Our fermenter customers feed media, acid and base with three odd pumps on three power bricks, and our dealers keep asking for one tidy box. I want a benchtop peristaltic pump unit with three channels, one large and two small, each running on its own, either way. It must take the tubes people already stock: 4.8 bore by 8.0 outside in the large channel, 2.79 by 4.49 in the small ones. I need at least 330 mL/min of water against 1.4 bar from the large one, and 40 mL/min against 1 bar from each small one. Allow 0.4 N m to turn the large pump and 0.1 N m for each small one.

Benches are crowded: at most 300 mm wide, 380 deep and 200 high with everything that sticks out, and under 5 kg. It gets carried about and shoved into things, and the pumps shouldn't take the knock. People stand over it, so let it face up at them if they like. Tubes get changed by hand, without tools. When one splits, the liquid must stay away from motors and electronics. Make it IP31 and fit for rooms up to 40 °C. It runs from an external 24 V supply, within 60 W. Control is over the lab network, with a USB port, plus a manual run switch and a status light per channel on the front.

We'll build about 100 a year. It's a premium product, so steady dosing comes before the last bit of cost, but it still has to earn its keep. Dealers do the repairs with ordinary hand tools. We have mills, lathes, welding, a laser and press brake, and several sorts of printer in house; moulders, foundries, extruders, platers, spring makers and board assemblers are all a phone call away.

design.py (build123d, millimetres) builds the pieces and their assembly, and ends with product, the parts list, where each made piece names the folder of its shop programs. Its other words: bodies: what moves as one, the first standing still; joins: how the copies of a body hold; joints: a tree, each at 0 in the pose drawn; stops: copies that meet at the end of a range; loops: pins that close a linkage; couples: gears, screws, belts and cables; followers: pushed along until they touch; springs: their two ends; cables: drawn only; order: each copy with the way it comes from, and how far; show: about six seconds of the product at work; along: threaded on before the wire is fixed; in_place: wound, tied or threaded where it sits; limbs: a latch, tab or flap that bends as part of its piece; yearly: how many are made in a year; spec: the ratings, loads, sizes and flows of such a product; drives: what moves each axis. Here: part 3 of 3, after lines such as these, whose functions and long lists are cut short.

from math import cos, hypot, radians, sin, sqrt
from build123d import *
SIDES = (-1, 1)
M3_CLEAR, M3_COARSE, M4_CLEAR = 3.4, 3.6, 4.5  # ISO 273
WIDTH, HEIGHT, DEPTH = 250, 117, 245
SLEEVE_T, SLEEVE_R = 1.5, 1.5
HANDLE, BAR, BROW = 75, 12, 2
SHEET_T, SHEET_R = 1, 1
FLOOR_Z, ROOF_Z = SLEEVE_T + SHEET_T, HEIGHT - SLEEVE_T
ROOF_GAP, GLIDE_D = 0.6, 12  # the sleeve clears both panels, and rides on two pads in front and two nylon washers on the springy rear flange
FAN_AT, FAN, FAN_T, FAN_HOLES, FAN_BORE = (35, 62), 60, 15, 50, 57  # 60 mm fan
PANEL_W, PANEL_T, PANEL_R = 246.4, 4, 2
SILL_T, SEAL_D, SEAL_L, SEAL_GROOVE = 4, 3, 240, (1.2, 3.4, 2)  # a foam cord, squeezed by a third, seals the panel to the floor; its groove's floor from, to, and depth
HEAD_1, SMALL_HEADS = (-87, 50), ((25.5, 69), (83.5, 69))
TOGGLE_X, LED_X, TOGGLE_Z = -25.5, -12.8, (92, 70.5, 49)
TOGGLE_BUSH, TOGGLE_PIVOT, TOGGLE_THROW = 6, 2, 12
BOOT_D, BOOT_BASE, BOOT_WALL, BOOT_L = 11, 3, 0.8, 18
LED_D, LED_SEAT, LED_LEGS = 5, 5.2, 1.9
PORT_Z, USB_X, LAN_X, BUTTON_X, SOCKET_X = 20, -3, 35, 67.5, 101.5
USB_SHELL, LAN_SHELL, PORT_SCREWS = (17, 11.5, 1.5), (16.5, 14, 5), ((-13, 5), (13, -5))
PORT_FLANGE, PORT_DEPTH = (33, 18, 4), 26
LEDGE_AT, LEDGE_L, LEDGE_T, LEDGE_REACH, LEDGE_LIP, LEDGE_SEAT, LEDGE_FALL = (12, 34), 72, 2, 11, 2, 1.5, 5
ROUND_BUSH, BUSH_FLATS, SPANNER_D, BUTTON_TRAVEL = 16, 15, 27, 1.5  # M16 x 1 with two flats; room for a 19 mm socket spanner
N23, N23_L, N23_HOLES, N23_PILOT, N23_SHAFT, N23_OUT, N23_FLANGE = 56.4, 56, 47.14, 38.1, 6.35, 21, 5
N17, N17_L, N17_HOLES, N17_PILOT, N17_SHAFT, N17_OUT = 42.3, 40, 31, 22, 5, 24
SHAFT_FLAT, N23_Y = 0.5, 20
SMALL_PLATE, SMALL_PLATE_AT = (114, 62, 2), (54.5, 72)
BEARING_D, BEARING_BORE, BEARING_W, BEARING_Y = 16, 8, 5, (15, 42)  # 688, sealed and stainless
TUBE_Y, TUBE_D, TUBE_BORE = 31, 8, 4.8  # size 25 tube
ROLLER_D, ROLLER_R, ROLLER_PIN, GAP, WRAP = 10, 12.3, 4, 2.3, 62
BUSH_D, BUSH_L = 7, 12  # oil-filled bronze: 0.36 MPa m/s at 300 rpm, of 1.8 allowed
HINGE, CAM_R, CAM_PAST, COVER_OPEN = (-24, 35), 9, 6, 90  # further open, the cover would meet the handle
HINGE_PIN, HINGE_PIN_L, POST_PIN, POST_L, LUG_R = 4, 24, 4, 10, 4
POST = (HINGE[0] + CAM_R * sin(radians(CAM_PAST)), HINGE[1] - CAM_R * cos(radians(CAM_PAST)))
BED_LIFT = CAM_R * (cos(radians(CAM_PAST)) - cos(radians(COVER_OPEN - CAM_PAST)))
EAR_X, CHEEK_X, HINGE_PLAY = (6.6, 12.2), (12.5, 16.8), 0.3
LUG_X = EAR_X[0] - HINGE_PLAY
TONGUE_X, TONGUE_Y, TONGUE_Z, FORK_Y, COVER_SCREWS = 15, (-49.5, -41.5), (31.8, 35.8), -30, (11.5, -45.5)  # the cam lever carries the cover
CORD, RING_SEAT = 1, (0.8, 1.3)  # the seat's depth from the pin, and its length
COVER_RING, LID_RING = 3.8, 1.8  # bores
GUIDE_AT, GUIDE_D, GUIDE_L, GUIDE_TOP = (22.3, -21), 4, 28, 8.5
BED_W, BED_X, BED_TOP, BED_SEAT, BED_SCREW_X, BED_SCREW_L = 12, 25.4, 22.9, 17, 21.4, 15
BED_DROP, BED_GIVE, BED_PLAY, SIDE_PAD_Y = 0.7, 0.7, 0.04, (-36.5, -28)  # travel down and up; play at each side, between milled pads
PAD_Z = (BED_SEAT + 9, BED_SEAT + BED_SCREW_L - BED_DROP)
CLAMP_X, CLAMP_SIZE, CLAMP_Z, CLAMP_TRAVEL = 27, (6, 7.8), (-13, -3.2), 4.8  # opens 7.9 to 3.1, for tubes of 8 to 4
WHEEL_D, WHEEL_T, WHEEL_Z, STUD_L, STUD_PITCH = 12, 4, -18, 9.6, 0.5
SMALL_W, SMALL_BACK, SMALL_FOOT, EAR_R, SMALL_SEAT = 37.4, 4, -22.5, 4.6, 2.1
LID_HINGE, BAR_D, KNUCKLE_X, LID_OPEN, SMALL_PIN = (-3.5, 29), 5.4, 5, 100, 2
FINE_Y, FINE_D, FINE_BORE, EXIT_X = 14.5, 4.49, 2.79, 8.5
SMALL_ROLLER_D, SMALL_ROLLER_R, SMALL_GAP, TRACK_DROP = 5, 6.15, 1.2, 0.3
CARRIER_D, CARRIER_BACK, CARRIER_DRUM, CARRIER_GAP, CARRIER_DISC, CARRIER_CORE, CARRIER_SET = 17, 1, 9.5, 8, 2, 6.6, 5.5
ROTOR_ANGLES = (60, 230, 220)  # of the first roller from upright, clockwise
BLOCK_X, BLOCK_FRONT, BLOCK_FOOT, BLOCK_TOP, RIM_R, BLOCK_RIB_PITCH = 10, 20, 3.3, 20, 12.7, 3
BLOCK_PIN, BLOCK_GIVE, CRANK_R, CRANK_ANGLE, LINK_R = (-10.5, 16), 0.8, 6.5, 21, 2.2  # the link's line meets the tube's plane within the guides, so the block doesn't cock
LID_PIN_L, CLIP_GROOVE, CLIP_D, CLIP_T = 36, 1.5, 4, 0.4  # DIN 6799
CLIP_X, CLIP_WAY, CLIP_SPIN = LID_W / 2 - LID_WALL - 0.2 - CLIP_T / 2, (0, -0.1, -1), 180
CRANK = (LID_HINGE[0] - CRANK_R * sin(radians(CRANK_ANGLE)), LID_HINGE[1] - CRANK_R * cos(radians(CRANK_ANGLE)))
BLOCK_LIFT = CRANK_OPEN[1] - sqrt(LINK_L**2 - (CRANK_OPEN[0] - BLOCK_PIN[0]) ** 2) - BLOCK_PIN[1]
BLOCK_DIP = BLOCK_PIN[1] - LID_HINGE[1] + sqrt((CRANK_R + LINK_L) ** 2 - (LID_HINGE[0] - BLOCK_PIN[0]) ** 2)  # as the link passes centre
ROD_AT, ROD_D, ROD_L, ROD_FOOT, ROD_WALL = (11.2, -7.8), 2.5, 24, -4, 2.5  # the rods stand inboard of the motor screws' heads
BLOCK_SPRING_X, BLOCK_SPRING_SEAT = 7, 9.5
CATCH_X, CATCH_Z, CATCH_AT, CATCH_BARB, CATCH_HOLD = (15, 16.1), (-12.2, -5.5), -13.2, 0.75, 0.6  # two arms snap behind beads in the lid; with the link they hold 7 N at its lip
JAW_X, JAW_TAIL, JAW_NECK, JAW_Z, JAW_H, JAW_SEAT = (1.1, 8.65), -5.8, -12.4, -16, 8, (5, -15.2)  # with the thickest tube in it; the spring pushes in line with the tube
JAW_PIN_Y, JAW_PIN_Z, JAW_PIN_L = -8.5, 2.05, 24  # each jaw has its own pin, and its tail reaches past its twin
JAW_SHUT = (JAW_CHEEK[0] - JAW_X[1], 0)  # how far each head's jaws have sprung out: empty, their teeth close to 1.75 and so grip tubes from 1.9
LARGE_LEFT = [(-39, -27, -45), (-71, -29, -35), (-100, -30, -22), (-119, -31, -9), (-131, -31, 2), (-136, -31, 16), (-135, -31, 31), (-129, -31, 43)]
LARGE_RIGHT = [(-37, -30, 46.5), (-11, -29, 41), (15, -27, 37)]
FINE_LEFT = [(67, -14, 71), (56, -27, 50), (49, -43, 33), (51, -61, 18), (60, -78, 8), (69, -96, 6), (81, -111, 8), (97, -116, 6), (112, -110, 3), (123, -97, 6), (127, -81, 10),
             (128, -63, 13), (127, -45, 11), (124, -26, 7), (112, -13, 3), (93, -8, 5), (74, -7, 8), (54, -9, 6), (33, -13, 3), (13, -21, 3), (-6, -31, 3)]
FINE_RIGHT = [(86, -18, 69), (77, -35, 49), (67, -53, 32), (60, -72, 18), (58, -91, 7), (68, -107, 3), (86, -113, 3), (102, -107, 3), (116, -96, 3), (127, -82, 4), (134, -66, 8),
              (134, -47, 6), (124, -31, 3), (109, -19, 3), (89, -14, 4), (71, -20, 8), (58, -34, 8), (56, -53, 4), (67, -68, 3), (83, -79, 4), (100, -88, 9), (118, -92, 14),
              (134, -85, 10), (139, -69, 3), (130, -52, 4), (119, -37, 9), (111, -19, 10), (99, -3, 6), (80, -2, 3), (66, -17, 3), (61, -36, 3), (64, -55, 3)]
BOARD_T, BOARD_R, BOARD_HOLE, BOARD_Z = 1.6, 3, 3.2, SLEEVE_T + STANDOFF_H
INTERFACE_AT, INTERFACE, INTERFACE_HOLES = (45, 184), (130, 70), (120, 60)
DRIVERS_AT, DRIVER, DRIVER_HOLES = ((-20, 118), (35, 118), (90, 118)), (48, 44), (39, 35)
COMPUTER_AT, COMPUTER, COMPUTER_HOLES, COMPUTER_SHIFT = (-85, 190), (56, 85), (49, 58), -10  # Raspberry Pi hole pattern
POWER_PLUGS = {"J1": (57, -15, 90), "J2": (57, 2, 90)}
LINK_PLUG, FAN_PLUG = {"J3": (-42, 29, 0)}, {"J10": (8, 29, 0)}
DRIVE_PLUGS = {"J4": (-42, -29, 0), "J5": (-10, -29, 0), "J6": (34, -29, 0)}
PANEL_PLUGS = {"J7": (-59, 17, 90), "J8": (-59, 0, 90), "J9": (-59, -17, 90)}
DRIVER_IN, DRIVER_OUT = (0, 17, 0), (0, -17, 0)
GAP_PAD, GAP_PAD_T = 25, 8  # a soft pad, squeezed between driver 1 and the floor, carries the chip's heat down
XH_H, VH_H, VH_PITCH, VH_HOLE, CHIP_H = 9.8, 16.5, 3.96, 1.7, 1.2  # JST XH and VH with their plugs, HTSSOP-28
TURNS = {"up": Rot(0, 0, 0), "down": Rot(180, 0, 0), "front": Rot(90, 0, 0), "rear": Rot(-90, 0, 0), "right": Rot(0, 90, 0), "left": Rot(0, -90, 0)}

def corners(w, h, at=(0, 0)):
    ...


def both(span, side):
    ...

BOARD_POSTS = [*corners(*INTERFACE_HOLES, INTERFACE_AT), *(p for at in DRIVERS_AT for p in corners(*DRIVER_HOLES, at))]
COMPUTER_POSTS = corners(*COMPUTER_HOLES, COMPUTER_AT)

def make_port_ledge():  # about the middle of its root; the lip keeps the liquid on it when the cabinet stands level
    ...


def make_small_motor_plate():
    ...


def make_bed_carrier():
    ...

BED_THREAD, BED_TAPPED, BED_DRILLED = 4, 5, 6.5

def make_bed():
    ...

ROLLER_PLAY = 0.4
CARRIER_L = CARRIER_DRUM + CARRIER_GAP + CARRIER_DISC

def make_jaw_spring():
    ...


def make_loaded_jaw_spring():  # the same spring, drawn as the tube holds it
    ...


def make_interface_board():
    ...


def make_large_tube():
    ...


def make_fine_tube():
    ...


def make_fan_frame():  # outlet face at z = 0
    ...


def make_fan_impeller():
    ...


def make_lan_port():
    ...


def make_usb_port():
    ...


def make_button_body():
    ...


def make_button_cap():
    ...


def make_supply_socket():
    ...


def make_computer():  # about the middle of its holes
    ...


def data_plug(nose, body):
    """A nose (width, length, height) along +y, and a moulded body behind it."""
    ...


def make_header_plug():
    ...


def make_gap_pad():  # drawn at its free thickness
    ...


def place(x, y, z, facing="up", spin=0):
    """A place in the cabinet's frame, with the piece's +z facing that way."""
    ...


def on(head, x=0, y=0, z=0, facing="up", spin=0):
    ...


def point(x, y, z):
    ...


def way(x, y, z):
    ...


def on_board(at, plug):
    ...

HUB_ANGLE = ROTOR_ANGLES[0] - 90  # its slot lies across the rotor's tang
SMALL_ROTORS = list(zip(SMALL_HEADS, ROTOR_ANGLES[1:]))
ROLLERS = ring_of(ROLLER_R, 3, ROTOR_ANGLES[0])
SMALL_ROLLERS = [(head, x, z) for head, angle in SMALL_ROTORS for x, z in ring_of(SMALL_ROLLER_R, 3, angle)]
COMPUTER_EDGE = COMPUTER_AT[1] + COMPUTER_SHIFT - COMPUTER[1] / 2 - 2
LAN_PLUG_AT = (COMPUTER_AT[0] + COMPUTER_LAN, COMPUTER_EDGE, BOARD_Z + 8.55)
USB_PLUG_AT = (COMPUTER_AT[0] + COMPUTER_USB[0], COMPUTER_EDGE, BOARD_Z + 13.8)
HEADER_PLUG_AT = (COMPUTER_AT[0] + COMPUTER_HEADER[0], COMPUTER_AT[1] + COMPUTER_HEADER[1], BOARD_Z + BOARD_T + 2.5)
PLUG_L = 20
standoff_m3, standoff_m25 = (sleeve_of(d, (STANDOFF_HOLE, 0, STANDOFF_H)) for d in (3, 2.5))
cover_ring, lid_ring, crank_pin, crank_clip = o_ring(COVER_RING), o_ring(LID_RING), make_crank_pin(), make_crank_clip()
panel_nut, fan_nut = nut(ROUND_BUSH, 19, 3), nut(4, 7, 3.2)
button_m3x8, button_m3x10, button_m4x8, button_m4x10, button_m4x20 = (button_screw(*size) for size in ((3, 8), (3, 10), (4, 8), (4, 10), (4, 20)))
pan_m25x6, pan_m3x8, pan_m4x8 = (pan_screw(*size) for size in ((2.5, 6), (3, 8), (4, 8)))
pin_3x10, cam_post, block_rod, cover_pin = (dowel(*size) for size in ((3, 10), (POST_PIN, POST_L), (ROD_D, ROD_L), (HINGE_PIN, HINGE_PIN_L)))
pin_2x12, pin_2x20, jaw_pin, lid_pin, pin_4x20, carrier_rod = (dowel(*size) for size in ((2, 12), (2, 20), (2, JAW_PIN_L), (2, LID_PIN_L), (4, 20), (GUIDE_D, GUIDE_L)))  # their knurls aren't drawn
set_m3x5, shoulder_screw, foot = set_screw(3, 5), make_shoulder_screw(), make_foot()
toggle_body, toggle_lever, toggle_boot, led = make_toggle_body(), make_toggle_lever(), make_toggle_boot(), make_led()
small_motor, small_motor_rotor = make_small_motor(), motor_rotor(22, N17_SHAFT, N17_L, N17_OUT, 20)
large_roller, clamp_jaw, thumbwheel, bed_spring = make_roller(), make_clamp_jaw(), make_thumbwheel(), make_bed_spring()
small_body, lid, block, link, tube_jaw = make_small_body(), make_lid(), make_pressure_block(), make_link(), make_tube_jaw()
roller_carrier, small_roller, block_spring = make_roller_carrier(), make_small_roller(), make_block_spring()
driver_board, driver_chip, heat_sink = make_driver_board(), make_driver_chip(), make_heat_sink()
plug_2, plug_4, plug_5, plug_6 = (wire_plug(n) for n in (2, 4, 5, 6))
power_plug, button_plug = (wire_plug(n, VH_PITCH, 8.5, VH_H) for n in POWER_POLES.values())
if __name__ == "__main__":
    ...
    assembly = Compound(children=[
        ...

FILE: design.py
        *[on(HEAD_1, s * COVER_SCREWS[0], COVER_SCREWS[1], TONGUE_Z[0], "down") * button_m3x8 for s in SIDES],  # Cover screw
        on(HEAD_1, -HINGE_PIN_L / 2, *HINGE, "right") * cover_pin,  # Cover pin-1
        *[on(HEAD_1, s * (LUG_X - RING_SEAT[1] + CORD / 2), *HINGE, "right") * cover_ring for s in SIDES],  # Cover friction ring
        *[on(HEAD_1, s * EAR_X[0], *POST, facing) * cam_post for s, facing in zip(SIDES, ("left", "right"))],  # Cam post
        on(HEAD_1) * make_bed_carrier(),  # Bed carrier-1
        *[on(HEAD_1, s * GUIDE_AT[0], GUIDE_AT[1], GUIDE_TOP, "down") * carrier_rod for s in SIDES],  # Carrier rod
        on(HEAD_1, y=-TUBE_Y) * make_bed(),  # Bed-1
        *[on(HEAD_1, s * BED_SCREW_X, -TUBE_Y, BED_SEAT) * bed_spring for s in SIDES],  # Bed spring
        *[on(HEAD_1, s * BED_SCREW_X, -TUBE_Y, BED_SEAT) * shoulder_screw for s in SIDES],  # Bed screw
        *[on(HEAD_1, s * CLAMP_X, -TUBE_Y) * clamp_jaw for s in SIDES],  # Clamp jaw
        *[on(HEAD_1, s * CLAMP_X, -TUBE_Y, WHEEL_Z) * thumbwheel for s in SIDES],  # Thumbwheel
        place(0, 0, 0) * make_large_tube(),  # Large tube-1

        on(SMALL_PLATE_AT, y=PANEL_T, facing="front") * make_small_motor_plate(),  # Small motor plate-1
        *[on(head, y=PANEL_T, facing="front") * small_motor for head in SMALL_HEADS],  # Small motor
        *[on(head, y=PANEL_T, facing="front", spin=180 - angle) * small_motor_rotor for head, angle in SMALL_ROTORS],  # Small motor rotor
        *[on(head) * small_body for head in SMALL_HEADS],  # Small body
        *[on(head, x, -SMALL_SEAT, z, "front") * button_m3x10 for head in SMALL_HEADS for x, z in corners(N17_HOLES, N17_HOLES)],  # Small motor screw
        *[on(head, y=-CARRIER_BACK, facing="front", spin=-angle) * roller_carrier for head, angle in SMALL_ROTORS],  # Roller carrier
        *[on(head, y=-CARRIER_BACK, facing="front", spin=-angle) * Pos(0, SHAFT_FLAT - N17_SHAFT / 2 - 5, CARRIER_SET) * TURNS["front"] * set_m3x5 for head, angle in SMALL_ROTORS],  # Carrier set screw
        *[on(head, x, -FINE_Y + (CARRIER_GAP - ROLLER_PLAY) / 2, z, "front") * small_roller for head, x, z in SMALL_ROLLERS],  # Small roller
        *[on(head, x, -CARRIER_BACK - CARRIER_L, z, "rear") * pin_2x12 for head, x, z in SMALL_ROLLERS],  # Small roller pin
        *[on(head) * lid for head in SMALL_HEADS],  # Lid
        *[on(head, -LID_PIN_L / 2, *LID_HINGE, "right") * lid_pin for head in SMALL_HEADS],  # Lid pin
        *[on(head, s * (KNUCKLE_X - RING_SEAT[1] + CORD / 2), *LID_HINGE, "right") * lid_ring for head in SMALL_HEADS for s in SIDES],  # Lid friction ring
        *[on(head) * link for head in SMALL_HEADS],  # Link
        *[on(head, 0, *CRANK, "right") * crank_pin for head in SMALL_HEADS],  # Crank pin
        *[on(head, s * CLIP_X - CLIP_T / 2, *CRANK, "right", CLIP_SPIN) * crank_clip for head in SMALL_HEADS for s in SIDES],  # Crank clip
        *[on(head, -BLOCK_X, *BLOCK_PIN, "right") * pin_2x20 for head in SMALL_HEADS],  # Block pin
        *[on(head) * block for head in SMALL_HEADS],  # Pressure block
        *[on(head, s * BLOCK_SPRING_X, BLOCK_PIN[0], BLOCK_SPRING_SEAT) * block_spring for head in SMALL_HEADS for s in SIDES],  # Block spring
        *[on(head, s * ROD_AT[0], ROD_AT[1], ROD_FOOT) * block_rod for head in SMALL_HEADS for s in SIDES],  # Block rod
        *[on(head, s * shut, 0, JAW_Z) * Rot(0, 90 - 90 * s, 0) * tube_jaw for head, shut in zip(SMALL_HEADS, JAW_SHUT) for s in SIDES],  # Tube jaw
        *[on(head, -JAW_PIN_L / 2, JAW_PIN_Y, JAW_Z + s * JAW_PIN_Z, "right") * jaw_pin for head in SMALL_HEADS for s in SIDES],  # Jaw pin
        on(SMALL_HEADS[0], -JAW_SEAT[0] - JAW_SHUT[0], JAW_SEAT[1], JAW_Z, "right") * make_jaw_spring(),  # Jaw spring-1
        on(SMALL_HEADS[1], -JAW_SEAT[0], JAW_SEAT[1], JAW_Z, "right") * make_loaded_jaw_spring(),  # Loaded jaw spring-1
        Pos(0, 0, 0) * make_fine_tube(),  # Fine tube-1

        *[place(TOGGLE_X, 0, z, "front") * toggle_body for z in TOGGLE_Z],  # Toggle switch
        *[place(TOGGLE_X, 0, z, "front") * toggle_lever for z in TOGGLE_Z],  # Toggle lever
        *[place(TOGGLE_X, 0, z, "front") * toggle_boot for z in TOGGLE_Z],  # Toggle boot
        *[place(LED_X, LED_SEAT, z, "front") * led for z in TOGGLE_Z],  # LED
        place(USB_X, 0, PORT_Z, "front") * make_usb_port(),  # USB port-1
        place(LAN_X, 0, PORT_Z, "front") * make_lan_port(),  # LAN port-1
        place(LEDGE_AT[0], 0, LEDGE_AT[1]) * Rot(0, -LEDGE_FALL, 0) * make_port_ledge(),  # Port ledge-1
        *[place(x + px, 0, PORT_Z + pz, "front") * pan_m3x8 for x in (USB_X, LAN_X) for px, pz in PORT_SCREWS],  # Port screw
        place(BUTTON_X, 0, PORT_Z, "front") * make_button_body(),  # Power switch-1
        place(BUTTON_X, 0, PORT_Z, "front") * make_button_cap(),  # Power button-1
        place(SOCKET_X, 0, PORT_Z, "front") * make_supply_socket(),  # Supply socket-1
        *[place(x, PANEL_T, PORT_Z, "rear") * panel_nut for x in (BUTTON_X, SOCKET_X)],  # Panel nut

        place(FAN_AT[0], DEPTH - SHEET_T, FAN_AT[1], "front") * make_fan_frame(),  # Fan-1
        place(FAN_AT[0], DEPTH - SHEET_T, FAN_AT[1], "front") * make_fan_impeller(),  # Fan impeller-1
        *[place(x, DEPTH, z, "rear") * button_m4x20 for x, z in corners(FAN_HOLES, FAN_HOLES, FAN_AT)],  # Fan screw
        *[place(x, DEPTH - SHEET_T - FAN_T, z, "front") * fan_nut for x, z in corners(FAN_HOLES, FAN_HOLES, FAN_AT)],  # Fan nut
        *[place(x, y, SLEEVE_T) * standoff_m3 for x, y in BOARD_POSTS],  # Board standoff
        *[place(x, y, BOARD_Z + BOARD_T) * pan_m3x8 for x, y in BOARD_POSTS],  # Board screw
        *[place(x, y, SLEEVE_T) * standoff_m25 for x, y in COMPUTER_POSTS],  # Computer standoff
        *[place(x, y, BOARD_Z + BOARD_T) * pan_m25x6 for x, y in COMPUTER_POSTS],  # Computer screw
        place(*COMPUTER_AT, BOARD_Z) * make_computer(),  # Computer-1
        place(*LAN_PLUG_AT) * data_plug((11.7, 14, 8.1), (13, PLUG_L, 10)),  # LAN plug-1
        place(*USB_PLUG_AT) * data_plug((12.1, 9, 4.6), (15, PLUG_L, 7.5)),  # USB plug-1
        place(*HEADER_PLUG_AT) * make_header_plug(),  # Header plug-1
        place(*INTERFACE_AT, BOARD_Z) * make_interface_board(),  # Interface board-1
        on_board(INTERFACE_AT, POWER_PLUGS["J1"]) * power_plug,  # Power connector-1
        on_board(INTERFACE_AT, POWER_PLUGS["J2"]) * button_plug,  # Button connector-1
        on_board(INTERFACE_AT, FAN_PLUG["J10"]) * plug_2,  # Fan connector-1
        *[on_board(INTERFACE_AT, plug) * plug_5 for plug in PANEL_PLUGS.values()],  # Panel connector
        *[on_board(INTERFACE_AT, plug) * plug_6 for plug in DRIVE_PLUGS.values()],  # Drive connector
        on_board(INTERFACE_AT, LINK_PLUG["J3"]) * plug_4,  # Link connector-1
        *[place(*at, BOARD_Z) * driver_board for at in DRIVERS_AT],  # Driver board
        *[on_board(at, DRIVER_IN) * plug_6 for at in DRIVERS_AT],  # Drive connector
        *[on_board(at, DRIVER_OUT) * plug_4 for at in DRIVERS_AT],  # Motor connector
        *[place(*at, BOARD_Z + BOARD_T) * driver_chip for at in DRIVERS_AT],  # Driver chip
        *[place(*at, BOARD_Z + BOARD_T + CHIP_H) * heat_sink for at in DRIVERS_AT],  # Heat sink
        place(*DRIVERS_AT[0], FLOOR_Z) * make_gap_pad(),  # Gap pad-1
    ])

# ---------------------------------------------------------------- product

UP, DOWN, FRONT, REAR, LEFT, RIGHT = (0, 0, 1), (0, 0, -1), (0, -1, 0), (0, 1, 0), (-1, 0, 0), (1, 0, 0)
STEEL, GREY, CREAM, WHITE, BLACK = "stainless steel", "#8b8987 plastic", "#e6dcab rubber", "#efeddf plastic", "black plastic"
PLUG_TOP = BOARD_Z + BOARD_T + XH_H
HEADS = list(enumerate(SMALL_HEADS, 1))
JAW_SPRING_COPY = {1: "Jaw spring-1", 2: "Loaded jaw spring-1"}
JAW_RANGE = {k: (shut - JAW_SHUT[0], 2 * (JAW_X[0] + shut)) for k, shut in enumerate(JAW_SHUT, 1)}  # from its cheek to its twin


def copies(piece, first, last=None):
    return [f"{piece}-{k}" for k in (range(first, last + 1) if last else range(1, first + 1))]


def made(name, material, finish, **more):
    return {name: {"folder": name.lower().replace(" ", "_"), "material": material, "finish": finish, **more}}


def bought(name, finish, material, grams, **more):
    return {"bought": name, "finish": finish, "material": material, "grams": grams, **more}


def thread(male, d, pitch, start, end, at=(0, 0)):
    return {"male": male, "d": d, "pitch": pitch, "from": [*at, start], "to": [*at, end]}


def at_head(head, x=0, y=0, z=0):
    return point(head[0] + x, y, head[1] + z)


def joint(name, kind, at, axis, span=None, base="cabinet", **more):
    return {"name": name, "type": kind, "on": base, "moves": name, "at": at, "axis": way(*axis), **({"range": [round(v, 2) for v in span]} if span else {}), **more}


def stop(name, at, *between):
    return {"joint": name, "at": round(at, 2), "between": list(between)}


def put(names, side=None, travel=30):
    return {"put": [names] if isinstance(names, str) else names, **({"from": way(*side), "travel": travel} if side else {})}


def put_along(name, *moves):
    return {"put": [name], "path": [way(*move) for move in moves]}


def group(name, side, travel, *steps):
    return [{"group": name, "steps": list(steps)}, put("@" + name, side, travel)]


def radial(angle):
    return (sin(radians(angle)), 0, cos(radians(angle)))


def cable(d, finish, start, *rest):
    """start and the last of rest are (point, direction); between them the cable runs smoothly through plain points."""
    points = [start[0], *rest[:-1], rest[-1][0]]
    ways = [start[1], *(((Vector(b) - Vector(a)).normalized() + (Vector(c) - Vector(b)).normalized()).normalized() for a, b, c in zip(points, points[1:], points[2:])), rest[-1][1]]
    return {"d": d, "finish": finish, "through": [["cabinet", point(*p), way(*w)] for p, w in zip(points, ways)]}

def plug_at(board, plug, top=PLUG_TOP, shift=0):
    return (board[0] + plug[0], board[1] + plug[1] + shift, top)


def tube_mouth(a, b):
    return list(Vector(a) + (Vector(b) - Vector(a)).normalized())


def pumping(angle):
    """All rotors turned clockwise, and the fan."""
    return {**{f"rotor {k}": -angle for k in (1, 2, 3)}, **{f"roller {k}": angle * (2 * ROLLER_R / ROLLER_D + 1) for k in (1, 2, 3)},
            **{f"small roller {k}": angle * (2 * SMALL_ROLLER_R / SMALL_ROLLER_D + 1) for k in range(1, 7)}, "fan": 4 * angle}


def small_head_steps(k):
    angle, jaws, pair = ROTOR_ANGLES[k], 2 * k - 1, 3 * k - 2
    return [
        put([f"Small motor-{k}", f"Small motor rotor-{k}"], REAR, 40),
        *group(f"small body {k}", FRONT, 40, put(f"Small body-{k}"),
               *group(f"jaws {k}", DOWN, 15, put(f"Tube jaw-{jaws}"), put(JAW_SPRING_COPY[k], RIGHT, 20), put(f"Tube jaw-{jaws + 1}", RIGHT, 25)), put(copies("Jaw pin", jaws, jaws + 1), RIGHT)),
        put(copies("Small motor screw", 4 * k - 3, 4 * k), FRONT),
        *group(f"small rotor {k}", FRONT, 30, put(f"Roller carrier-{k}"), *(put(f"Small roller-{pair + i}", radial(angle + 120 * i), 10) for i in range(3)), put(copies("Small roller pin", pair, pair + 2), FRONT, 15)),
        put(f"Carrier set screw-{k}", radial(angle + 180), 20),
        *group(f"block {k}", FRONT, 30, put(f"Pressure block-{k}"), put(copies("Block spring", jaws, jaws + 1), UP, 15), put(f"Link-{k}", UP, 15), put(f"Block pin-{k}", RIGHT, 25)),
        put(copies("Block rod", jaws, jaws + 1), UP, 40),
        *group(f"lid {k}", FRONT, 30, put(f"Lid-{k}"), put(f"Lid friction ring-{jaws}", LEFT, 15), put(f"Lid friction ring-{jaws + 1}", RIGHT, 15)),
        put(f"Lid pin-{k}", RIGHT, 40), put(f"Crank pin-{k}", RIGHT, 40), put(copies("Crank clip", jaws, jaws + 1), CLIP_WAY, 50),
    ]


LARGE_MOTOR = "NEMA 23 stepper motor, 56 long, 1.8 deg, 2.8 A, 0.9 ohm, 2.5 mH, 1.26 N m, for 24 V"
SMALL_MOTOR = "NEMA 17 stepper motor, 40 long, 1.8 deg, 2 A, 1.1 ohm, 0.45 N m, for 24 V"
TOGGLE = "miniature toggle switch on-off-on, M6 bush, 24 V 3 A"
BUTTON = "latching push-button switch 16 mm, stainless, 24 V 5 A"
BEARING = f"ball bearing S688-2RS, {BEARING_BORE} x {BEARING_D} x {BEARING_W}, stainless, with a rubber lip seal on each side"
FAN_UNIT = "fan 60 x 15 with brushless motor, 24 V 2 W"
PORT_THREADS = [thread(False, 3, 0.5, -PANEL_T, -PANEL_T - PORT_FLANGE[2], at) for at in PORT_SCREWS]

product = {
    "name": "Three-channel peristaltic pump unit",
    "yearly": 100,
    "pieces": {
        **made("Sleeve", "stainless steel 304", "blackened steel", inside=STEEL), **made("Floor", "stainless steel 304", STEEL), **made("Rear panel", "stainless steel 304", STEEL),
        **made("Front panel", "ASA", "#b4bcc6 plastic"), **made("Port ledge", "ASA", "#b4bcc6 plastic"), **made("Tilt leg", "PA12", BLACK),
        **made("Large motor plate", "aluminium 5052-H32", "aluminium"), **made("Small motor plate", "aluminium 5052-H32", "aluminium"),
        **made("Mounting plate", "PA12", GREY), **made("Head body", "PA12", GREY), **made("Front support", "PA12", GREY), **made("Round cap", "PA12", "white plastic"),
        **made("Flip cover", "PA12", WHITE), **made("Grip", "PA12", GREY), **made("Cam lever", "aluminium 6061-T6", "aluminium"), **made("Bed carrier", "PA12", GREY),
        **made("Bed", "aluminium 6061-T6", "aluminium", threads=[thread(False, 3, 0.5, BED_SEAT, BED_SEAT - BED_TAPPED, (s * BED_SCREW_X, 0)) for s in SIDES]),
        **made("Bed spring", "stainless steel 304", STEEL),
        **made("Clamp jaw", "aluminium 6061-T6", "aluminium", threads=[thread(False, 3, STUD_PITCH, CLAMP_Z[0], -4)]),
        **made("Thumbwheel", "stainless steel 303", STEEL, threads=[thread(True, 3, STUD_PITCH, WHEEL_T + STUD_L, WHEEL_T + 1)]),
        **made("Rotor", "stainless steel 303", STEEL), **made("Drive hub", "stainless steel 303", STEEL), **made("Oldham disc", "acetal (POM)", BLACK), **made("Roller", "acetal (POM)", "white plastic"),
        **made("Small body", "PA12", BLACK), **made("Lid", "resin", "clear"), **made("Pressure block", "PA12", BLACK), **made("Link", "PA12", BLACK), **made("Tube jaw", "PA12", BLACK),
        **made("Roller carrier", "aluminium 6061-T6", "black anodised"), **made("Small roller", "acetal (POM)", "white plastic"),
        **made("Block spring", "stainless steel 304", STEEL), **made("Jaw spring", "stainless steel 304", STEEL), **made("Loaded jaw spring", "stainless steel 304", STEEL),
        **made("Interface board", "FR4", "green"), **made("Driver board", "FR4", "green"),
        "Large motor": bought(LARGE_MOTOR, "blackened steel", "steel", 480),
        "Large motor rotor": bought(LARGE_MOTOR, "steel", "steel", 170),
        "Small motor": bought(SMALL_MOTOR, "blackened steel", "steel", 205, threads=[thread(False, 3, 0.5, 0, -5, at) for at in corners(N17_HOLES, N17_HOLES)]),
        "Small motor rotor": bought(SMALL_MOTOR, "steel", "steel", 55),
        "Fan": bought(FAN_UNIT, BLACK, "PBT-GF30", 28), "Fan impeller": bought(FAN_UNIT, BLACK, "PBT-GF30", 12),
        "Large tube": bought("pump tube 4.8 x 8.0, TPE (PharMed BPT size 25)", CREAM, "TPE", 10, tube=TUBE_D),
        "Fine tube": bought("pump tube 2.79 x 4.49, TPE (PharMed BPT)", CREAM, "TPE", 11, tube=FINE_D),
        "Toggle switch": bought(TOGGLE, "chrome", "brass", 4, threads=[thread(True, TOGGLE_BUSH, 0.75, -PANEL_T, 5)]), "Toggle lever": bought(TOGGLE, "chrome", "brass", 1),
        "Toggle boot": bought("sealing boot for a miniature toggle switch, silicone, moulded round an M6 x 0.75 nut", "black rubber", "silicone", 2, threads=[thread(False, TOGGLE_BUSH, 0.75, 0, BOOT_BASE)]),
        "Power switch": bought(BUTTON, STEEL, "stainless steel", 16, threads=[thread(True, ROUND_BUSH, 1, -1, -14)]), "Power button": bought(BUTTON, STEEL, "stainless steel", 4),
        "Supply socket": bought("round supply socket, 2 poles, M16 bush, 24 V 10 A", BLACK, "PA6", 9, threads=[thread(True, ROUND_BUSH, 1, -1, -12)]),
        "Panel nut": bought("panel nut M16 x 1, 19 across flats", "nickel", "brass", 3, threads=[thread(False, ROUND_BUSH, 1, 0, 3)]),
        "LED": bought("LED 5 mm, red and green, common cathode, 2 V 10 mA", "#c9c6c4 plastic", "epoxy", 0.3),
        "USB port": bought("USB type A panel socket with lead", "nickel", "steel", 12, threads=PORT_THREADS),
        "LAN port": bought("RJ45 shielded panel socket with lead", "nickel", "steel", 14, threads=PORT_THREADS),
        "Computer": bought("single-board computer 85 x 56 with Ethernet and USB, 5 V 3 W", "#1f6b3a plastic", "FR4", 48),
        "LAN plug": bought("RJ45 plug", "grey plastic", "PC", 3), "USB plug": bought("USB type A plug", BLACK, "PVC", 5),
        "Header plug": bought("header plug, 2 x 5, 2.54 pitch", BLACK, "PA6", 1),
        "Power connector": bought("JST VH connector, 2 poles, 10 A, header and plug", "white plastic", "PA6", 1.5),
        "Button connector": bought("JST VH connector, 3 poles, 10 A, header and plug", "white plastic", "PA6", 2),
        **{f"{name} connector": bought(f"JST XH connector, {poles} poles, 3 A, header and plug", "white plastic", "PA6", 1) for name, poles in (("Fan", 2), ("Link", 4), ("Motor", 4), ("Panel", 5), ("Drive", 6))},
        "Driver chip": bought("TMC2226-SA stepper driver chip, 24 V, 2 A rms, 2.8 A peak, loses 3.6 W", BLACK, "epoxy", 0.2),
        "Heat sink": bought("stick-on heat sink 14 x 9 x 12", "aluminium", "aluminium", 2),
        "Gap pad": bought(f"soft silicone thermal gap pad {GAP_PAD} x {GAP_PAD} x {GAP_PAD_T}, 3 W/mK, insulating, adhesive on one side", "grey rubber", "silicone", 14),
        "Foot": bought("screw-on rubber foot 16 x 5 with steel washer", "black rubber", "rubber", 1.5),
        "Glide washer": bought(f"self-adhesive nylon washer {M4_CLEAR} x {GLIDE_D} x {ROOF_GAP}", "white plastic", "PA6", 0.1),
        **{f"{name} friction ring": {"bought": f"ORING {d}x{CORD}", "material": "rubber EPDM"} for name, d in (("Cover", COVER_RING), ("Lid", LID_RING))},
        "Crank pin": bought(f"hinge pin {SMALL_PIN} g6 x {LID_PIN_L}, stainless, with a retaining-ring groove at each end", STEEL, "stainless steel", 0.9),
        "Floor seal": bought(f"closed-cell EPDM foam cord {SEAL_D} x {SEAL_L}", "black rubber", "foam", 0.8),
        **{f"{name} pin": bought(f"knurled pin {d} x {length}, stainless, knurl at {where}", STEEL, "stainless steel", round(0.0062 * d * d * length, 1))
           for name, d, length, where in (("Block", 2, 20, "the middle"), ("Jaw", 2, JAW_PIN_L, "one end"), ("Lid", 2, LID_PIN_L, "one end"),
                                          ("Roller", ROLLER_PIN, 20, "one end"), ("Small roller", 2, 12, "one end"))},
        "Carrier rod": bought(f"knurled pin {GUIDE_D} x {GUIDE_L}, stainless, knurl at one end", STEEL, "stainless steel", 2.8),
        "Bearing outer ring": bought(BEARING, STEEL, "stainless steel", 2.6), "Bearing inner ring": bought(BEARING, STEEL, "stainless steel", 1.4),
        "Roller bush": bought(f"sintered bronze bush {ROLLER_PIN} x {BUSH_D} x {BUSH_L}, oil-filled", "bronze", "sintered bronze", 2.1),
        "Bed screw": bought(f"shoulder screw 4 x {BED_SCREW_L}, M3, stainless", STEEL, "stainless steel", 2.4, threads=[thread(True, 3, 0.5, 0, -BED_THREAD)]),
        **{name: {"bought": standard, **({"finish": STEEL} if standard.startswith(("ISO", "DIN", "CLINCH", "STANDOFF")) else {})} for standard, names in {
            "ISO7380 M3x8": ("Front top screw", "Plate screw", "Cover screw"), "ISO7380 M3x10": ("Small motor screw",), "ISO7380 M4x8": ("Floor screw", "Flange screw"),
            "ISO7380 M4x10": ("Foot screw", "Motor plate screw"), "ISO7380 M4x20": ("Fan screw",), "ISO4762 M3x40": ("Head screw",), "ISO7045 M4x8": ("Rear top screw",),
            "ISO4762 M4x12": ("Leg screw", "Large motor screw"), "ISO7045 M2.5x6": ("Computer screw",), "ISO7045 M3x8": ("Board screw", "Port screw"),
            "ISO4026 M3x5": ("Carrier set screw",), "ISO4026 M4x5": ("Hub set screw",), "ISO4032 M4": ("Fan nut",),
            "CLINCH M4": ("Floor nut", "Rear nut", "Motor nut"), "STANDOFF M3x8": ("Board standoff",), "STANDOFF M2.5x8": ("Computer standoff",),
            "INSERT M3x5": ("Top insert", "Plate insert", "Cover insert"), "INSERT M4x6": ("Bottom insert", "Motor insert"),
            f"DIN6799 {CLIP_GROOVE}": ("Crank clip",),
            f"ISO2338 {ROD_D}x{ROD_L}": ("Block rod",), "ISO2338 3x10": ("Support dowel",), "ISO2338 4x10": ("Cam post",), "ISO2338 4x24": ("Cover pin",)}.items() for name in names},
    },
    "bodies": {
        "cabinet": ["Sleeve-1"],
        "rotor 1": ["Rotor-1", "Large motor rotor-1", "Drive hub-1", "Hub set screw-1", "Oldham disc-1", *copies("Roller pin", 3), *copies("Bearing inner ring", 2)],
        **{f"roller {k}": [f"Roller-{k}", f"Roller bush-{k}"] for k in (1, 2, 3)},
        "flip cover": ["Flip cover-1", "Grip-1", "Cam lever-1", "Cover pin-1", *copies("Cam post", 2), *copies("Cover insert", 2), *copies("Cover screw", 2)],
        "bed carrier": ["Bed carrier-1", *copies("Carrier rod", 2)],
        "bed": ["Bed-1", *copies("Bed screw", 2)],
        **{f"thumbwheel {k}": [f"Thumbwheel-{k}"] for k in (1, 2)}, **{f"clamp {k}": [f"Clamp jaw-{k}"] for k in (1, 2)},
        **{f"rotor {k + 1}": [f"Roller carrier-{k}", f"Small motor rotor-{k}", f"Carrier set screw-{k}", *copies("Small roller pin", 3 * k - 2, 3 * k)] for k, _ in HEADS},
        **{f"small roller {k}": [f"Small roller-{k}"] for k in range(1, 7)},
        **{f"lid {k + 1}": [f"Lid-{k}", *copies("Lid friction ring", 2 * k - 1, 2 * k)] for k, _ in HEADS},
        **{f"link {k + 1}": [f"Link-{k}", f"Crank pin-{k}", f"Block pin-{k}", *copies("Crank clip", 2 * k - 1, 2 * k)] for k, _ in HEADS},
        **{f"block {k + 1}": [f"Pressure block-{k}"] for k, _ in HEADS},
        **{f"tube jaw {k}": [f"Tube jaw-{k}"] for k in range(1, 5)},
        **{f"toggle {k}": [f"Toggle lever-{k}"] for k in (1, 2, 3)},
        "button": ["Power button-1"], "fan": ["Fan impeller-1"],
    },
    # Set screws, shoulder screws and motor screws go in with thread locker, which no join names
    "joins": [
        *([c, "Floor-1", "press"] for c in copies("Floor nut", 3) + copies("Board standoff", 16) + copies("Computer standoff", 4)),
        *([c, "Rear panel-1", "press"] for c in copies("Rear nut", 6)), *([c, "Rear panel-1", "glue"] for c in copies("Glide washer", 2)),
        *([c, "Front panel-1", "press"] for c in copies("Top insert", 2) + copies("Bottom insert", 4) + copies("Motor insert", 4)),  # all inserts are melted in
        *([c, "Front panel-1", "glue"] for c in copies("LED", 3) + ["Port ledge-1"]),
        *([c, "Mounting plate-1", "press"] for c in copies("Plate insert", 6)),
        *([c, "Large motor plate-1", "press"] for c in copies("Motor nut", 4)),
        *([c, "Head body-1", "press"] for c in copies("Support dowel", 2)),
        ["Round cap-1", "Front support-1", "snap"], ["Grip-1", "Flip cover-1", "glue"], *([c, "Flip cover-1", "press"] for c in copies("Cover insert", 2)),
        *([c, "Rotor-1", "press"] for c in copies("Bearing inner ring", 2) + copies("Roller pin", 3)), *([f"Roller bush-{k}", f"Roller-{k}", "press"] for k in (1, 2, 3)),
        *([c, "Cam lever-1", "press"] for c in ["Cover pin-1", *copies("Cam post", 2)]),
        *([c, "Bed carrier-1", "press"] for c in copies("Carrier rod", 2)),
        *([c, f"Roller carrier-{k}", "press"] for k, _ in HEADS for c in copies("Small roller pin", 3 * k - 2, 3 * k)),
        *([c, f"Small body-{k}", "press"] for k, _ in HEADS for c in (f"Lid pin-{k}", *copies("Jaw pin", 2 * k - 1, 2 * k), *copies("Block rod", 2 * k - 1, 2 * k))),
        *([f"Block pin-{k}", f"Link-{k}", "press"] for k, _ in HEADS),
        *([c, "Interface board-1", "solder"] for c in ["Power connector-1", "Button connector-1", "Fan connector-1", "Link connector-1", *copies("Panel connector", 3), *copies("Drive connector", 3)]),
        *([c, f"Driver board-{k}", "solder"] for k in (1, 2, 3) for c in (f"Drive connector-{k + 3}", f"Motor connector-{k}", f"Driver chip-{k}")),
        *([f"Heat sink-{k}", f"Driver chip-{k}", "glue"] for k in (1, 2, 3)), ["Gap pad-1", "Floor-1", "glue"],
        *([f"{name} plug-1", "Computer-1", "press"] for name in ("LAN", "USB", "Header")),  # the LAN plug latches
    ],
    "joints": [
        joint("rotor 1", "hinge", at_head(HEAD_1, y=-TUBE_Y), FRONT),
        *(joint(f"roller {k}", "hinge", at_head(HEAD_1, x, -TUBE_Y, z), FRONT, base="rotor 1") for k, (x, z) in enumerate(ROLLERS, 1)),
        joint("flip cover", "hinge", at_head(HEAD_1, 0, *HINGE), LEFT, (0, COVER_OPEN), holds_by=["Cover friction ring-1", "Cover pin-1"]),
        joint("bed carrier", "slide", at_head(HEAD_1, 0, GUIDE_AT[1]), UP, (-0.1, BED_LIFT + 0.1)),
        joint("bed", "slide", at_head(HEAD_1, 0, -TUBE_Y, PAD_Z[0]), UP, (-BED_DROP, BED_GIVE), "bed carrier"),
        *(joint(f"thumbwheel {k}", "hinge", at_head(HEAD_1, s * CLAMP_X, -TUBE_Y, WHEEL_Z), DOWN, (0, 360 * CLAMP_TRAVEL / STUD_PITCH)) for k, s in enumerate(SIDES, 1)),
        *(joint(f"clamp {k}", "slide", at_head(HEAD_1, s * CLAMP_X, -TUBE_Y, CLAMP_Z[0]), UP, (0, CLAMP_TRAVEL)) for k, s in enumerate(SIDES, 1)),
        *(joint(f"rotor {k + 1}", "hinge", at_head(head, y=-FINE_Y), FRONT) for k, head in HEADS),
        *(joint(f"small roller {k + 1}", "hinge", at_head(head, x, -FINE_Y, z), FRONT, base=f"rotor {k // 3 + 2}") for k, (head, x, z) in enumerate(SMALL_ROLLERS)),
        *(joint(f"lid {k + 1}", "hinge", at_head(head, 0, *LID_HINGE), LEFT, (0, LID_OPEN), holds_by=[f"Lid friction ring-{2 * k}", f"Lid pin-{k}"]) for k, head in HEADS),
        *(joint(f"link {k + 1}", "hinge", at_head(head, 0, *CRANK), LEFT, base=f"lid {k + 1}") for k, head in HEADS),
        *(joint(f"block {k + 1}", "slide", at_head(head, 0, ROD_AT[1], BLOCK_FOOT), UP, (-BLOCK_DIP - 0.1, BLOCK_LIFT + 0.1)) for k, head in HEADS),
        *(joint(f"tube jaw {2 * k - 1 + i}", "slide", at_head(head, s * JAW_X[0], JAW_PIN_Y, JAW_Z + s * JAW_PIN_Z), (-s, 0, 0), JAW_RANGE[k]) for k, head in HEADS for i, s in enumerate(SIDES)),
        *(joint(f"toggle {k}", "hinge", point(TOGGLE_X, -TOGGLE_PIVOT, z), UP, (-TOGGLE_THROW, TOGGLE_THROW), holds_by=[f"Toggle lever-{k}", f"Toggle switch-{k}"]) for k, z in enumerate(TOGGLE_Z, 1)),
        joint("button", "slide", point(BUTTON_X, 0, PORT_Z), REAR, (0, BUTTON_TRAVEL), holds_by=["Power button-1", "Power switch-1"]),
        joint("fan", "hinge", point(FAN_AT[0], DEPTH - FAN_T / 2, FAN_AT[1]), FRONT),
    ],
    "limbs": [{"name": f"catch {2 * k - 1 + i}", "of": f"Small body-{k}", "box": [[x, y, z] for x, y, z in zip(sorted(both((CATCH_X[0] - 0.2, SMALL_W / 2), s)), (CATCH_AT - 4, -SMALL_BACK - 0.2), (CATCH_Z[0] - 0.2, CATCH_Z[1] + 0.2))],
               "at": at_head(head, s * sum(CATCH_X) / 2, -SMALL_BACK, sum(CATCH_Z) / 2), "axis": way(0, 0, -s), "range": [0, 4]} for k, head in HEADS for i, s in enumerate(SIDES)],
    "followers": [{"joint": f"catch {2 * k - 1 + i}", "between": [f"Small body-{k}", f"Lid-{k}"], "toward": -1} for k, _ in HEADS for i in (0, 1)],
    "stops": [
        *(stop("flip cover", at, "Flip cover-1", "Head body-1") for at in (0, COVER_OPEN)),
        stop("bed", -BED_DROP, "Bed screw-1", "Bed carrier-1"), stop("bed", BED_GIVE, "Bed-1", "Bed carrier-1"),
        *(stop(f"clamp {k}", at, f"Clamp jaw-{k}", other) for k in (1, 2) for at, other in ((0, "Head body-1"), (CLAMP_TRAVEL, "Bed carrier-1"))),
        *(stop(f"lid {k + 1}", at, f"Lid-{k}", other) for k, _ in HEADS for at, other in ((0, f"Small body-{k}"), (LID_OPEN, "Front panel-1"))),
        *(stop(f"tube jaw {2 * k - 1 + i}", at, f"Tube jaw-{2 * k - 1 + i}", other) for k, _ in HEADS for i in (0, 1) for at, other in zip(JAW_RANGE[k], (f"Small body-{k}", f"Tube jaw-{2 * k - i}"))),
        *(stop("button", at, "Power button-1", "Power switch-1") for at in (0, BUTTON_TRAVEL)),
    ],
    "loops": [
        {"between": ["bed carrier", "flip cover"], "type": "slot", "at": at_head(HEAD_1, sum(CHEEK_X) / 2, *POST), "axis": way(*RIGHT), "along": way(*FRONT)},
        *({"between": [f"link {k + 1}", f"block {k + 1}"], "at": at_head(head, 0, *BLOCK_PIN), "axis": way(*RIGHT)} for k, head in HEADS),
    ],
    "couples": [{"follows": f"clamp {k}", "drive": f"thumbwheel {k}", "ratio": STUD_PITCH / 360, "between": [f"Clamp jaw-{k}", f"Thumbwheel-{k}"]} for k in (1, 2)],
    "springs": [
        *({"copy": f"Bed spring-{k}", "from": ["bed", at_head(HEAD_1, s * BED_SCREW_X, -TUBE_Y, BED_SEAT)], "to": ["bed carrier", at_head(HEAD_1, s * BED_SCREW_X, -TUBE_Y, PAD_Z[0])]} for k, s in enumerate(SIDES, 1)),
        *({"copy": f"Block spring-{2 * k - 1 + i}", "from": [f"block {k + 1}", at_head(head, s * BLOCK_SPRING_X, BLOCK_PIN[0], BLOCK_SPRING_SEAT)],
           "to": [f"link {k + 1}", at_head(head, s * BLOCK_SPRING_X, BLOCK_PIN[0], BLOCK_PIN[1] - SMALL_PIN / 2)]} for k, head in HEADS for i, s in enumerate(SIDES)),
        *({"copy": JAW_SPRING_COPY[k], "from": [f"tube jaw {2 * k - 1}", at_head(head, -JAW_SEAT[0] - shut, JAW_SEAT[1], JAW_Z)],
           "to": [f"tube jaw {2 * k}", at_head(head, JAW_SEAT[0] + shut, JAW_SEAT[1], JAW_Z)]} for (k, head), shut in zip(HEADS, JAW_SHUT)),
    ],
    "drives": [  # rated: running, up to 400 rpm; peak: holding; at 1.8 A rms in the large motor and 1.2 in the small ones
        {"joint": "rotor 1", "by": ["Large motor-1", "Large motor rotor-1"], "rated": 0.7, "peak": 0.8, "speed": 2400},
        *({"joint": f"rotor {k + 1}", "by": [f"Small motor-{k}", f"Small motor rotor-{k}"], "rated": 0.22, "peak": 0.27, "speed": 2400} for k, _ in HEADS),
        {"joint": "fan", "by": ["Fan-1", "Fan impeller-1"], "rated": 0.002, "peak": 0.003, "speed": 24000},
    ],
    # 24 V, 5 A from the external supply: socket, 1 mm2 pair, J1 (2 poles), 4 A fuse, J2 (3 poles), power button (it cuts all drives); a diode across the rail guards against a reversed plug.
    #   Drivers 1 to 3 (TMC2226, under 1.3 A from the rail each): 24 V, ground, enable, direction, step and a serial line by six cores from J4 to J6.
    #   By that line the controller sets the current (1.8, 1.2 and 1.2 A rms; a third of it at rest) and the chopper mode, and reads back stalls and overheating.
    #   Driver 1 loses 3.6 W and the others 1.8. Vias and two ground planes spread the heat; each chip carries a heat sink, and driver 1 lies on a gap pad on the floor.
    #   Motors 1 to 3 (2.5 A peak at most): four cores of 0.33 mm2 (AWG 22, the most an XH contact takes) from their drivers. They have no brakes or encoders, and the covers no switches.
    #   Fan (0.08 A): switched by Q1, two wires from J10; a thermistor on the interface board sets its speed.
    # 5 V, 2 A from the converter on the interface board: the microcontroller, and the computer, whose four cores from J3 also carry the serial link.
    # 3.3 V, 0.1 A from the microcontroller: the thermistor; toggles A to C (two inputs each) and their LEDs (two outputs each) by three cores each from J7 to J9.
    # The LAN and USB ports reach the computer by their own leads. Soldered ends are sleeved with heat-shrink, which isn't drawn
    "cables": [
        cable(4.5, "red plastic", ((SOCKET_X, 26, PORT_Z), REAR), (108, 70, 30), (112, 120, 48), (105, 152, 54), (plug_at(INTERFACE_AT, POWER_PLUGS["J1"], PLUG_TOP - XH_H + VH_H), DOWN)),
        cable(4, "red plastic", ((BUTTON_X, 32, PORT_Z), REAR), (66, 72, 30), (66, 120, 52), (88, 168, 60), (plug_at(INTERFACE_AT, POWER_PLUGS["J2"], PLUG_TOP - XH_H + VH_H), DOWN)),
        cable(4, "black plastic", ((HEAD_1[0] + N23 / 2 + 6, N23_Y + N23_L - 5.5, HEAD_1[1]), RIGHT), (-24, 84, 48), (plug_at(DRIVERS_AT[0], DRIVER_OUT), DOWN)),
        *(cable(3.5, "black plastic", ((x, PANEL_T + N17_L - 5, z + N17 / 2 + 5), UP), (x + 1, 52, 111), (x + 4, 84, 98), (plug_at(at, DRIVER_OUT), DOWN)) for (x, z), at in zip(SMALL_HEADS, DRIVERS_AT[1:])),
        *(cable(3, "grey plastic", (plug_at(at, DRIVER_IN), UP), ((at[0] + INTERFACE_AT[0] + plug[0]) / 2, (at[1] + DRIVER_IN[1] + INTERFACE_AT[1] + plug[1]) / 2, PLUG_TOP + 11), (plug_at(INTERFACE_AT, plug), DOWN))
          for at, plug in zip(DRIVERS_AT, DRIVE_PLUGS.values())),
        *(cable(2.5, "yellow plastic", ((TOGGLE_X, PANEL_T + 14, z), REAR), (TOGGLE_X, 80, z + 4), (TOGGLE_X, plug_at(INTERFACE_AT, plug)[1] - 35, z), (plug_at(INTERFACE_AT, plug, shift=-3), DOWN)) for z, plug in zip(TOGGLE_Z, PANEL_PLUGS.values())),
        *(cable(1.2, finish, ((LED_X + x, LED_SEAT + 6, z), REAR), (LED_X + x, 80, z + 4), (LED_X + x, plug_at(INTERFACE_AT, plug)[1] - 28, z), (plug_at(INTERFACE_AT, plug, shift=shift), DOWN))
          for z, plug in zip(TOGGLE_Z, PANEL_PLUGS.values()) for finish, x, shift in (("red plastic", -LED_LEGS, 2.5), ("black plastic", 0, 0), ("green plastic", LED_LEGS, 5))),
        cable(3.5, "black plastic", (HEADER_PLUG_AT[:2] + (HEADER_PLUG_AT[2] + 14,), UP), (-85, 210, 52), (-22, 213, 48), (plug_at(INTERFACE_AT, LINK_PLUG["J3"]), DOWN)),
        *(cable(1.5, finish, ((FAN_AT[0] + FAN / 2, DEPTH - FAN_T / 2, FAN_AT[1] - 15 + d), RIGHT), (74, 226, 45 + d), (62, 215, 38 + d), (plug_at(INTERFACE_AT, (FAN_PLUG["J10"][0] - d, FAN_PLUG["J10"][1])), DOWN))
          for finish, d in (("red plastic", 1.25), ("black plastic", -1.25))),
        cable(4, "blue plastic", ((LAN_PLUG_AT[0], COMPUTER_EDGE - PLUG_L, LAN_PLUG_AT[2]), FRONT), (-50, 87, 12), (10, 80, 12), (LAN_X - 2, 55, 18), ((LAN_X, PORT_DEPTH, PORT_Z), FRONT)),
        cable(3.5, "black plastic", ((USB_PLUG_AT[0], COMPUTER_EDGE - PLUG_L, USB_PLUG_AT[2]), FRONT), (-66, 82, 20), (-25, 70, 20), ((USB_X, PORT_DEPTH, PORT_Z), FRONT)),
    ],
    "order": [
        put("Front panel-1"), put(copies("Top insert", 2), UP, 10), put(copies("Bottom insert", 4), DOWN, 10), put(copies("Motor insert", 4), REAR, 10),
        *group("mounting plate", FRONT, 10, put("Mounting plate-1"), put(copies("Plate insert", 4), REAR, 10), put(copies("Plate insert", 5, 6), FRONT, 10)),
        put(copies("Plate screw", 4), REAR),
        *group("large motor", REAR, 40, put("Large motor plate-1"), put(copies("Motor nut", 4), FRONT, 10), put(["Large motor-1", "Large motor rotor-1"], REAR), put(copies("Large motor screw", 4), REAR, 65),
               put("Drive hub-1", FRONT), put("Hub set screw-1", radial(HUB_ANGLE), 15)),
        put(copies("Motor plate screw", 4), REAR, 70), put("Oldham disc-1", FRONT, 20),
        *group("large head", FRONT, 20,
               put("Head body-1"), put(copies("Support dowel", 2), FRONT, 10), put("Cover friction ring-1", LEFT, 10), put("Cover friction ring-2", RIGHT, 10),
               put("Thumbwheel-1", LEFT, 15), put("Thumbwheel-2", RIGHT, 15), put(copies("Clamp jaw", 2), UP, 20),
               *group("carrier", UP, 45, put("Bed carrier-1"), put(copies("Carrier rod", 2), DOWN, 15),
                      *group("cam lever", REAR, 35, put("Cam lever-1"), put("Cam post-1", LEFT, 10), put("Cam post-2", RIGHT, 10))),
               put("Cover pin-1", RIGHT, 45),
               *(put_along(c, (0, 0, -9), (0, -20, 0)) for c in copies("Bed spring", 2)), put_along("Bed-1", (0, 0, -3.5), (0, -25, 0)), put(copies("Bed screw", 2), UP, 25),
               *group("rotor", FRONT, 40, put("Rotor-1"),
                      *(step for k in (1, 2, 3) for step in group(f"roller {k}", radial(ROTOR_ANGLES[0] + 120 * (k - 1)), 15, put(f"Roller-{k}"), put(f"Roller bush-{k}", FRONT, 15))),
                      put(copies("Roller pin", 3), FRONT), put(["Bearing outer ring-1", "Bearing inner ring-1"], REAR, 15), put(["Bearing outer ring-2", "Bearing inner ring-2"], FRONT, 10)),
               *group("cover", UP, 45, put("Flip cover-1"), put(copies("Cover insert", 2), DOWN, 40), put("Grip-1", FRONT, 10)),
               put(copies("Cover screw", 2), DOWN, 70), put("Front support-1", FRONT, 20)),
        put(copies("Head screw", 2), FRONT, 55), put("Round cap-1", FRONT, 15),
        put("Small motor plate-1", REAR, 15), *small_head_steps(1), *small_head_steps(2),
        *(put([f"Toggle switch-{k}", f"Toggle lever-{k}"], REAR) for k in (1, 2, 3)), put(copies("Toggle boot", 3), FRONT, 25), put(copies("LED", 3), REAR, 20),
        put(["USB port-1", "LAN port-1"], REAR, 20), put(copies("Port screw", 4), FRONT, 15), put("Port ledge-1", FRONT, 15),
        put(["Power switch-1", "Power button-1"], FRONT, 40), put("Panel nut-1", REAR, 35), put("Supply socket-1", FRONT, 35), put("Panel nut-2", REAR),
        put("Floor seal-1", DOWN, 10),
        *group("floor", DOWN, 40,
               put("Floor-1"), put(copies("Floor nut", 3), UP, 10), put(copies("Board standoff", 16) + copies("Computer standoff", 4), DOWN, 12), put("Gap pad-1", UP, 10),
               *group("interface", UP, 10, put("Interface board-1"), put(["Power connector-1", "Button connector-1", "Fan connector-1", "Link connector-1", *copies("Panel connector", 3), *copies("Drive connector", 3)], UP, 10)),
               *(step for k in (1, 2, 3) for step in group(f"driver {k}", UP, 10, put(f"Driver board-{k}"), put([f"Driver chip-{k}", f"Drive connector-{k + 3}", f"Motor connector-{k}"], UP, 10), put(f"Heat sink-{k}", UP, 10))),
               put("Computer-1", UP, 10), put(copies("Board screw", 16) + copies("Computer screw", 4), UP), put(["LAN plug-1", "USB plug-1"], FRONT, 16), put("Header plug-1", UP, 15)),
        put(copies("Floor screw", 2), DOWN, 15),
        *group("rear panel", REAR, 30, put("Rear panel-1"), put(copies("Rear nut", 4), UP, 10), put(copies("Rear nut", 5, 6), DOWN, 10), put(copies("Glide washer", 2), UP, 10),
               put(["Fan-1", "Fan impeller-1"], FRONT), put(copies("Fan screw", 4), REAR), put(copies("Fan nut", 4), FRONT, 10)),
        put(copies("Floor screw", 3, 4), DOWN, 15),
        put("Sleeve-1", REAR, DEPTH + HANDLE + 10), put(copies("Front top screw", 2) + copies("Rear top screw", 2), UP, 15), put(copies("Flange screw", 2), DOWN, 15),
        put(copies("Foot", 4), DOWN, 10), put(copies("Foot screw", 4), DOWN, 15), put("Tilt leg-1", DOWN, 10), put("Leg screw-1", DOWN, 60),
        {"put": ["Large tube-1"], "in_place": "threaded"}, {"put": ["Fine tube-1"], "in_place": "threaded"},  # laid in from the front with cover and lid open
    ],
    "show": [
        {"move": {"flip cover": COVER_OPEN, "lid 2": LID_OPEN, "lid 3": LID_OPEN}, "seconds": 1},
        {"move": {"flip cover": 0, "lid 2": 0, "lid 3": 0}, "seconds": 1},
        {"move": {f"toggle {k}": -TOGGLE_THROW for k in (1, 2, 3)}, "seconds": 0.4},
        {"move": pumping(720), "seconds": 3.6, "steady": True},
        {"move": {f"toggle {k}": 0 for k in (1, 2, 3)}, "seconds": 0.4},
    ],
    "spec": {
        "grams": 4100, "volts": 24, "watts": 60, "ip": 31,
        "loads": [{"joint": "rotor 1", "newton_metres": 0.4}, *({"joint": f"rotor {k + 1}", "newton_metres": 0.1} for k, _ in HEADS)],
        "flows": [{"of": "water", "bar": 1.4, "in": tube_mouth(point(*LARGE_LEFT[0]), point(*LARGE_LEFT[1])), "out": tube_mouth(point(*LARGE_RIGHT[-1]), point(*LARGE_RIGHT[-2])), "bore": TUBE_BORE},
                  {"of": "water", "bar": 1, "in": tube_mouth(*FINE_LEFT[:-3:-1]), "out": tube_mouth(*FINE_RIGHT[:-3:-1]), "bore": FINE_BORE}],
    },
}
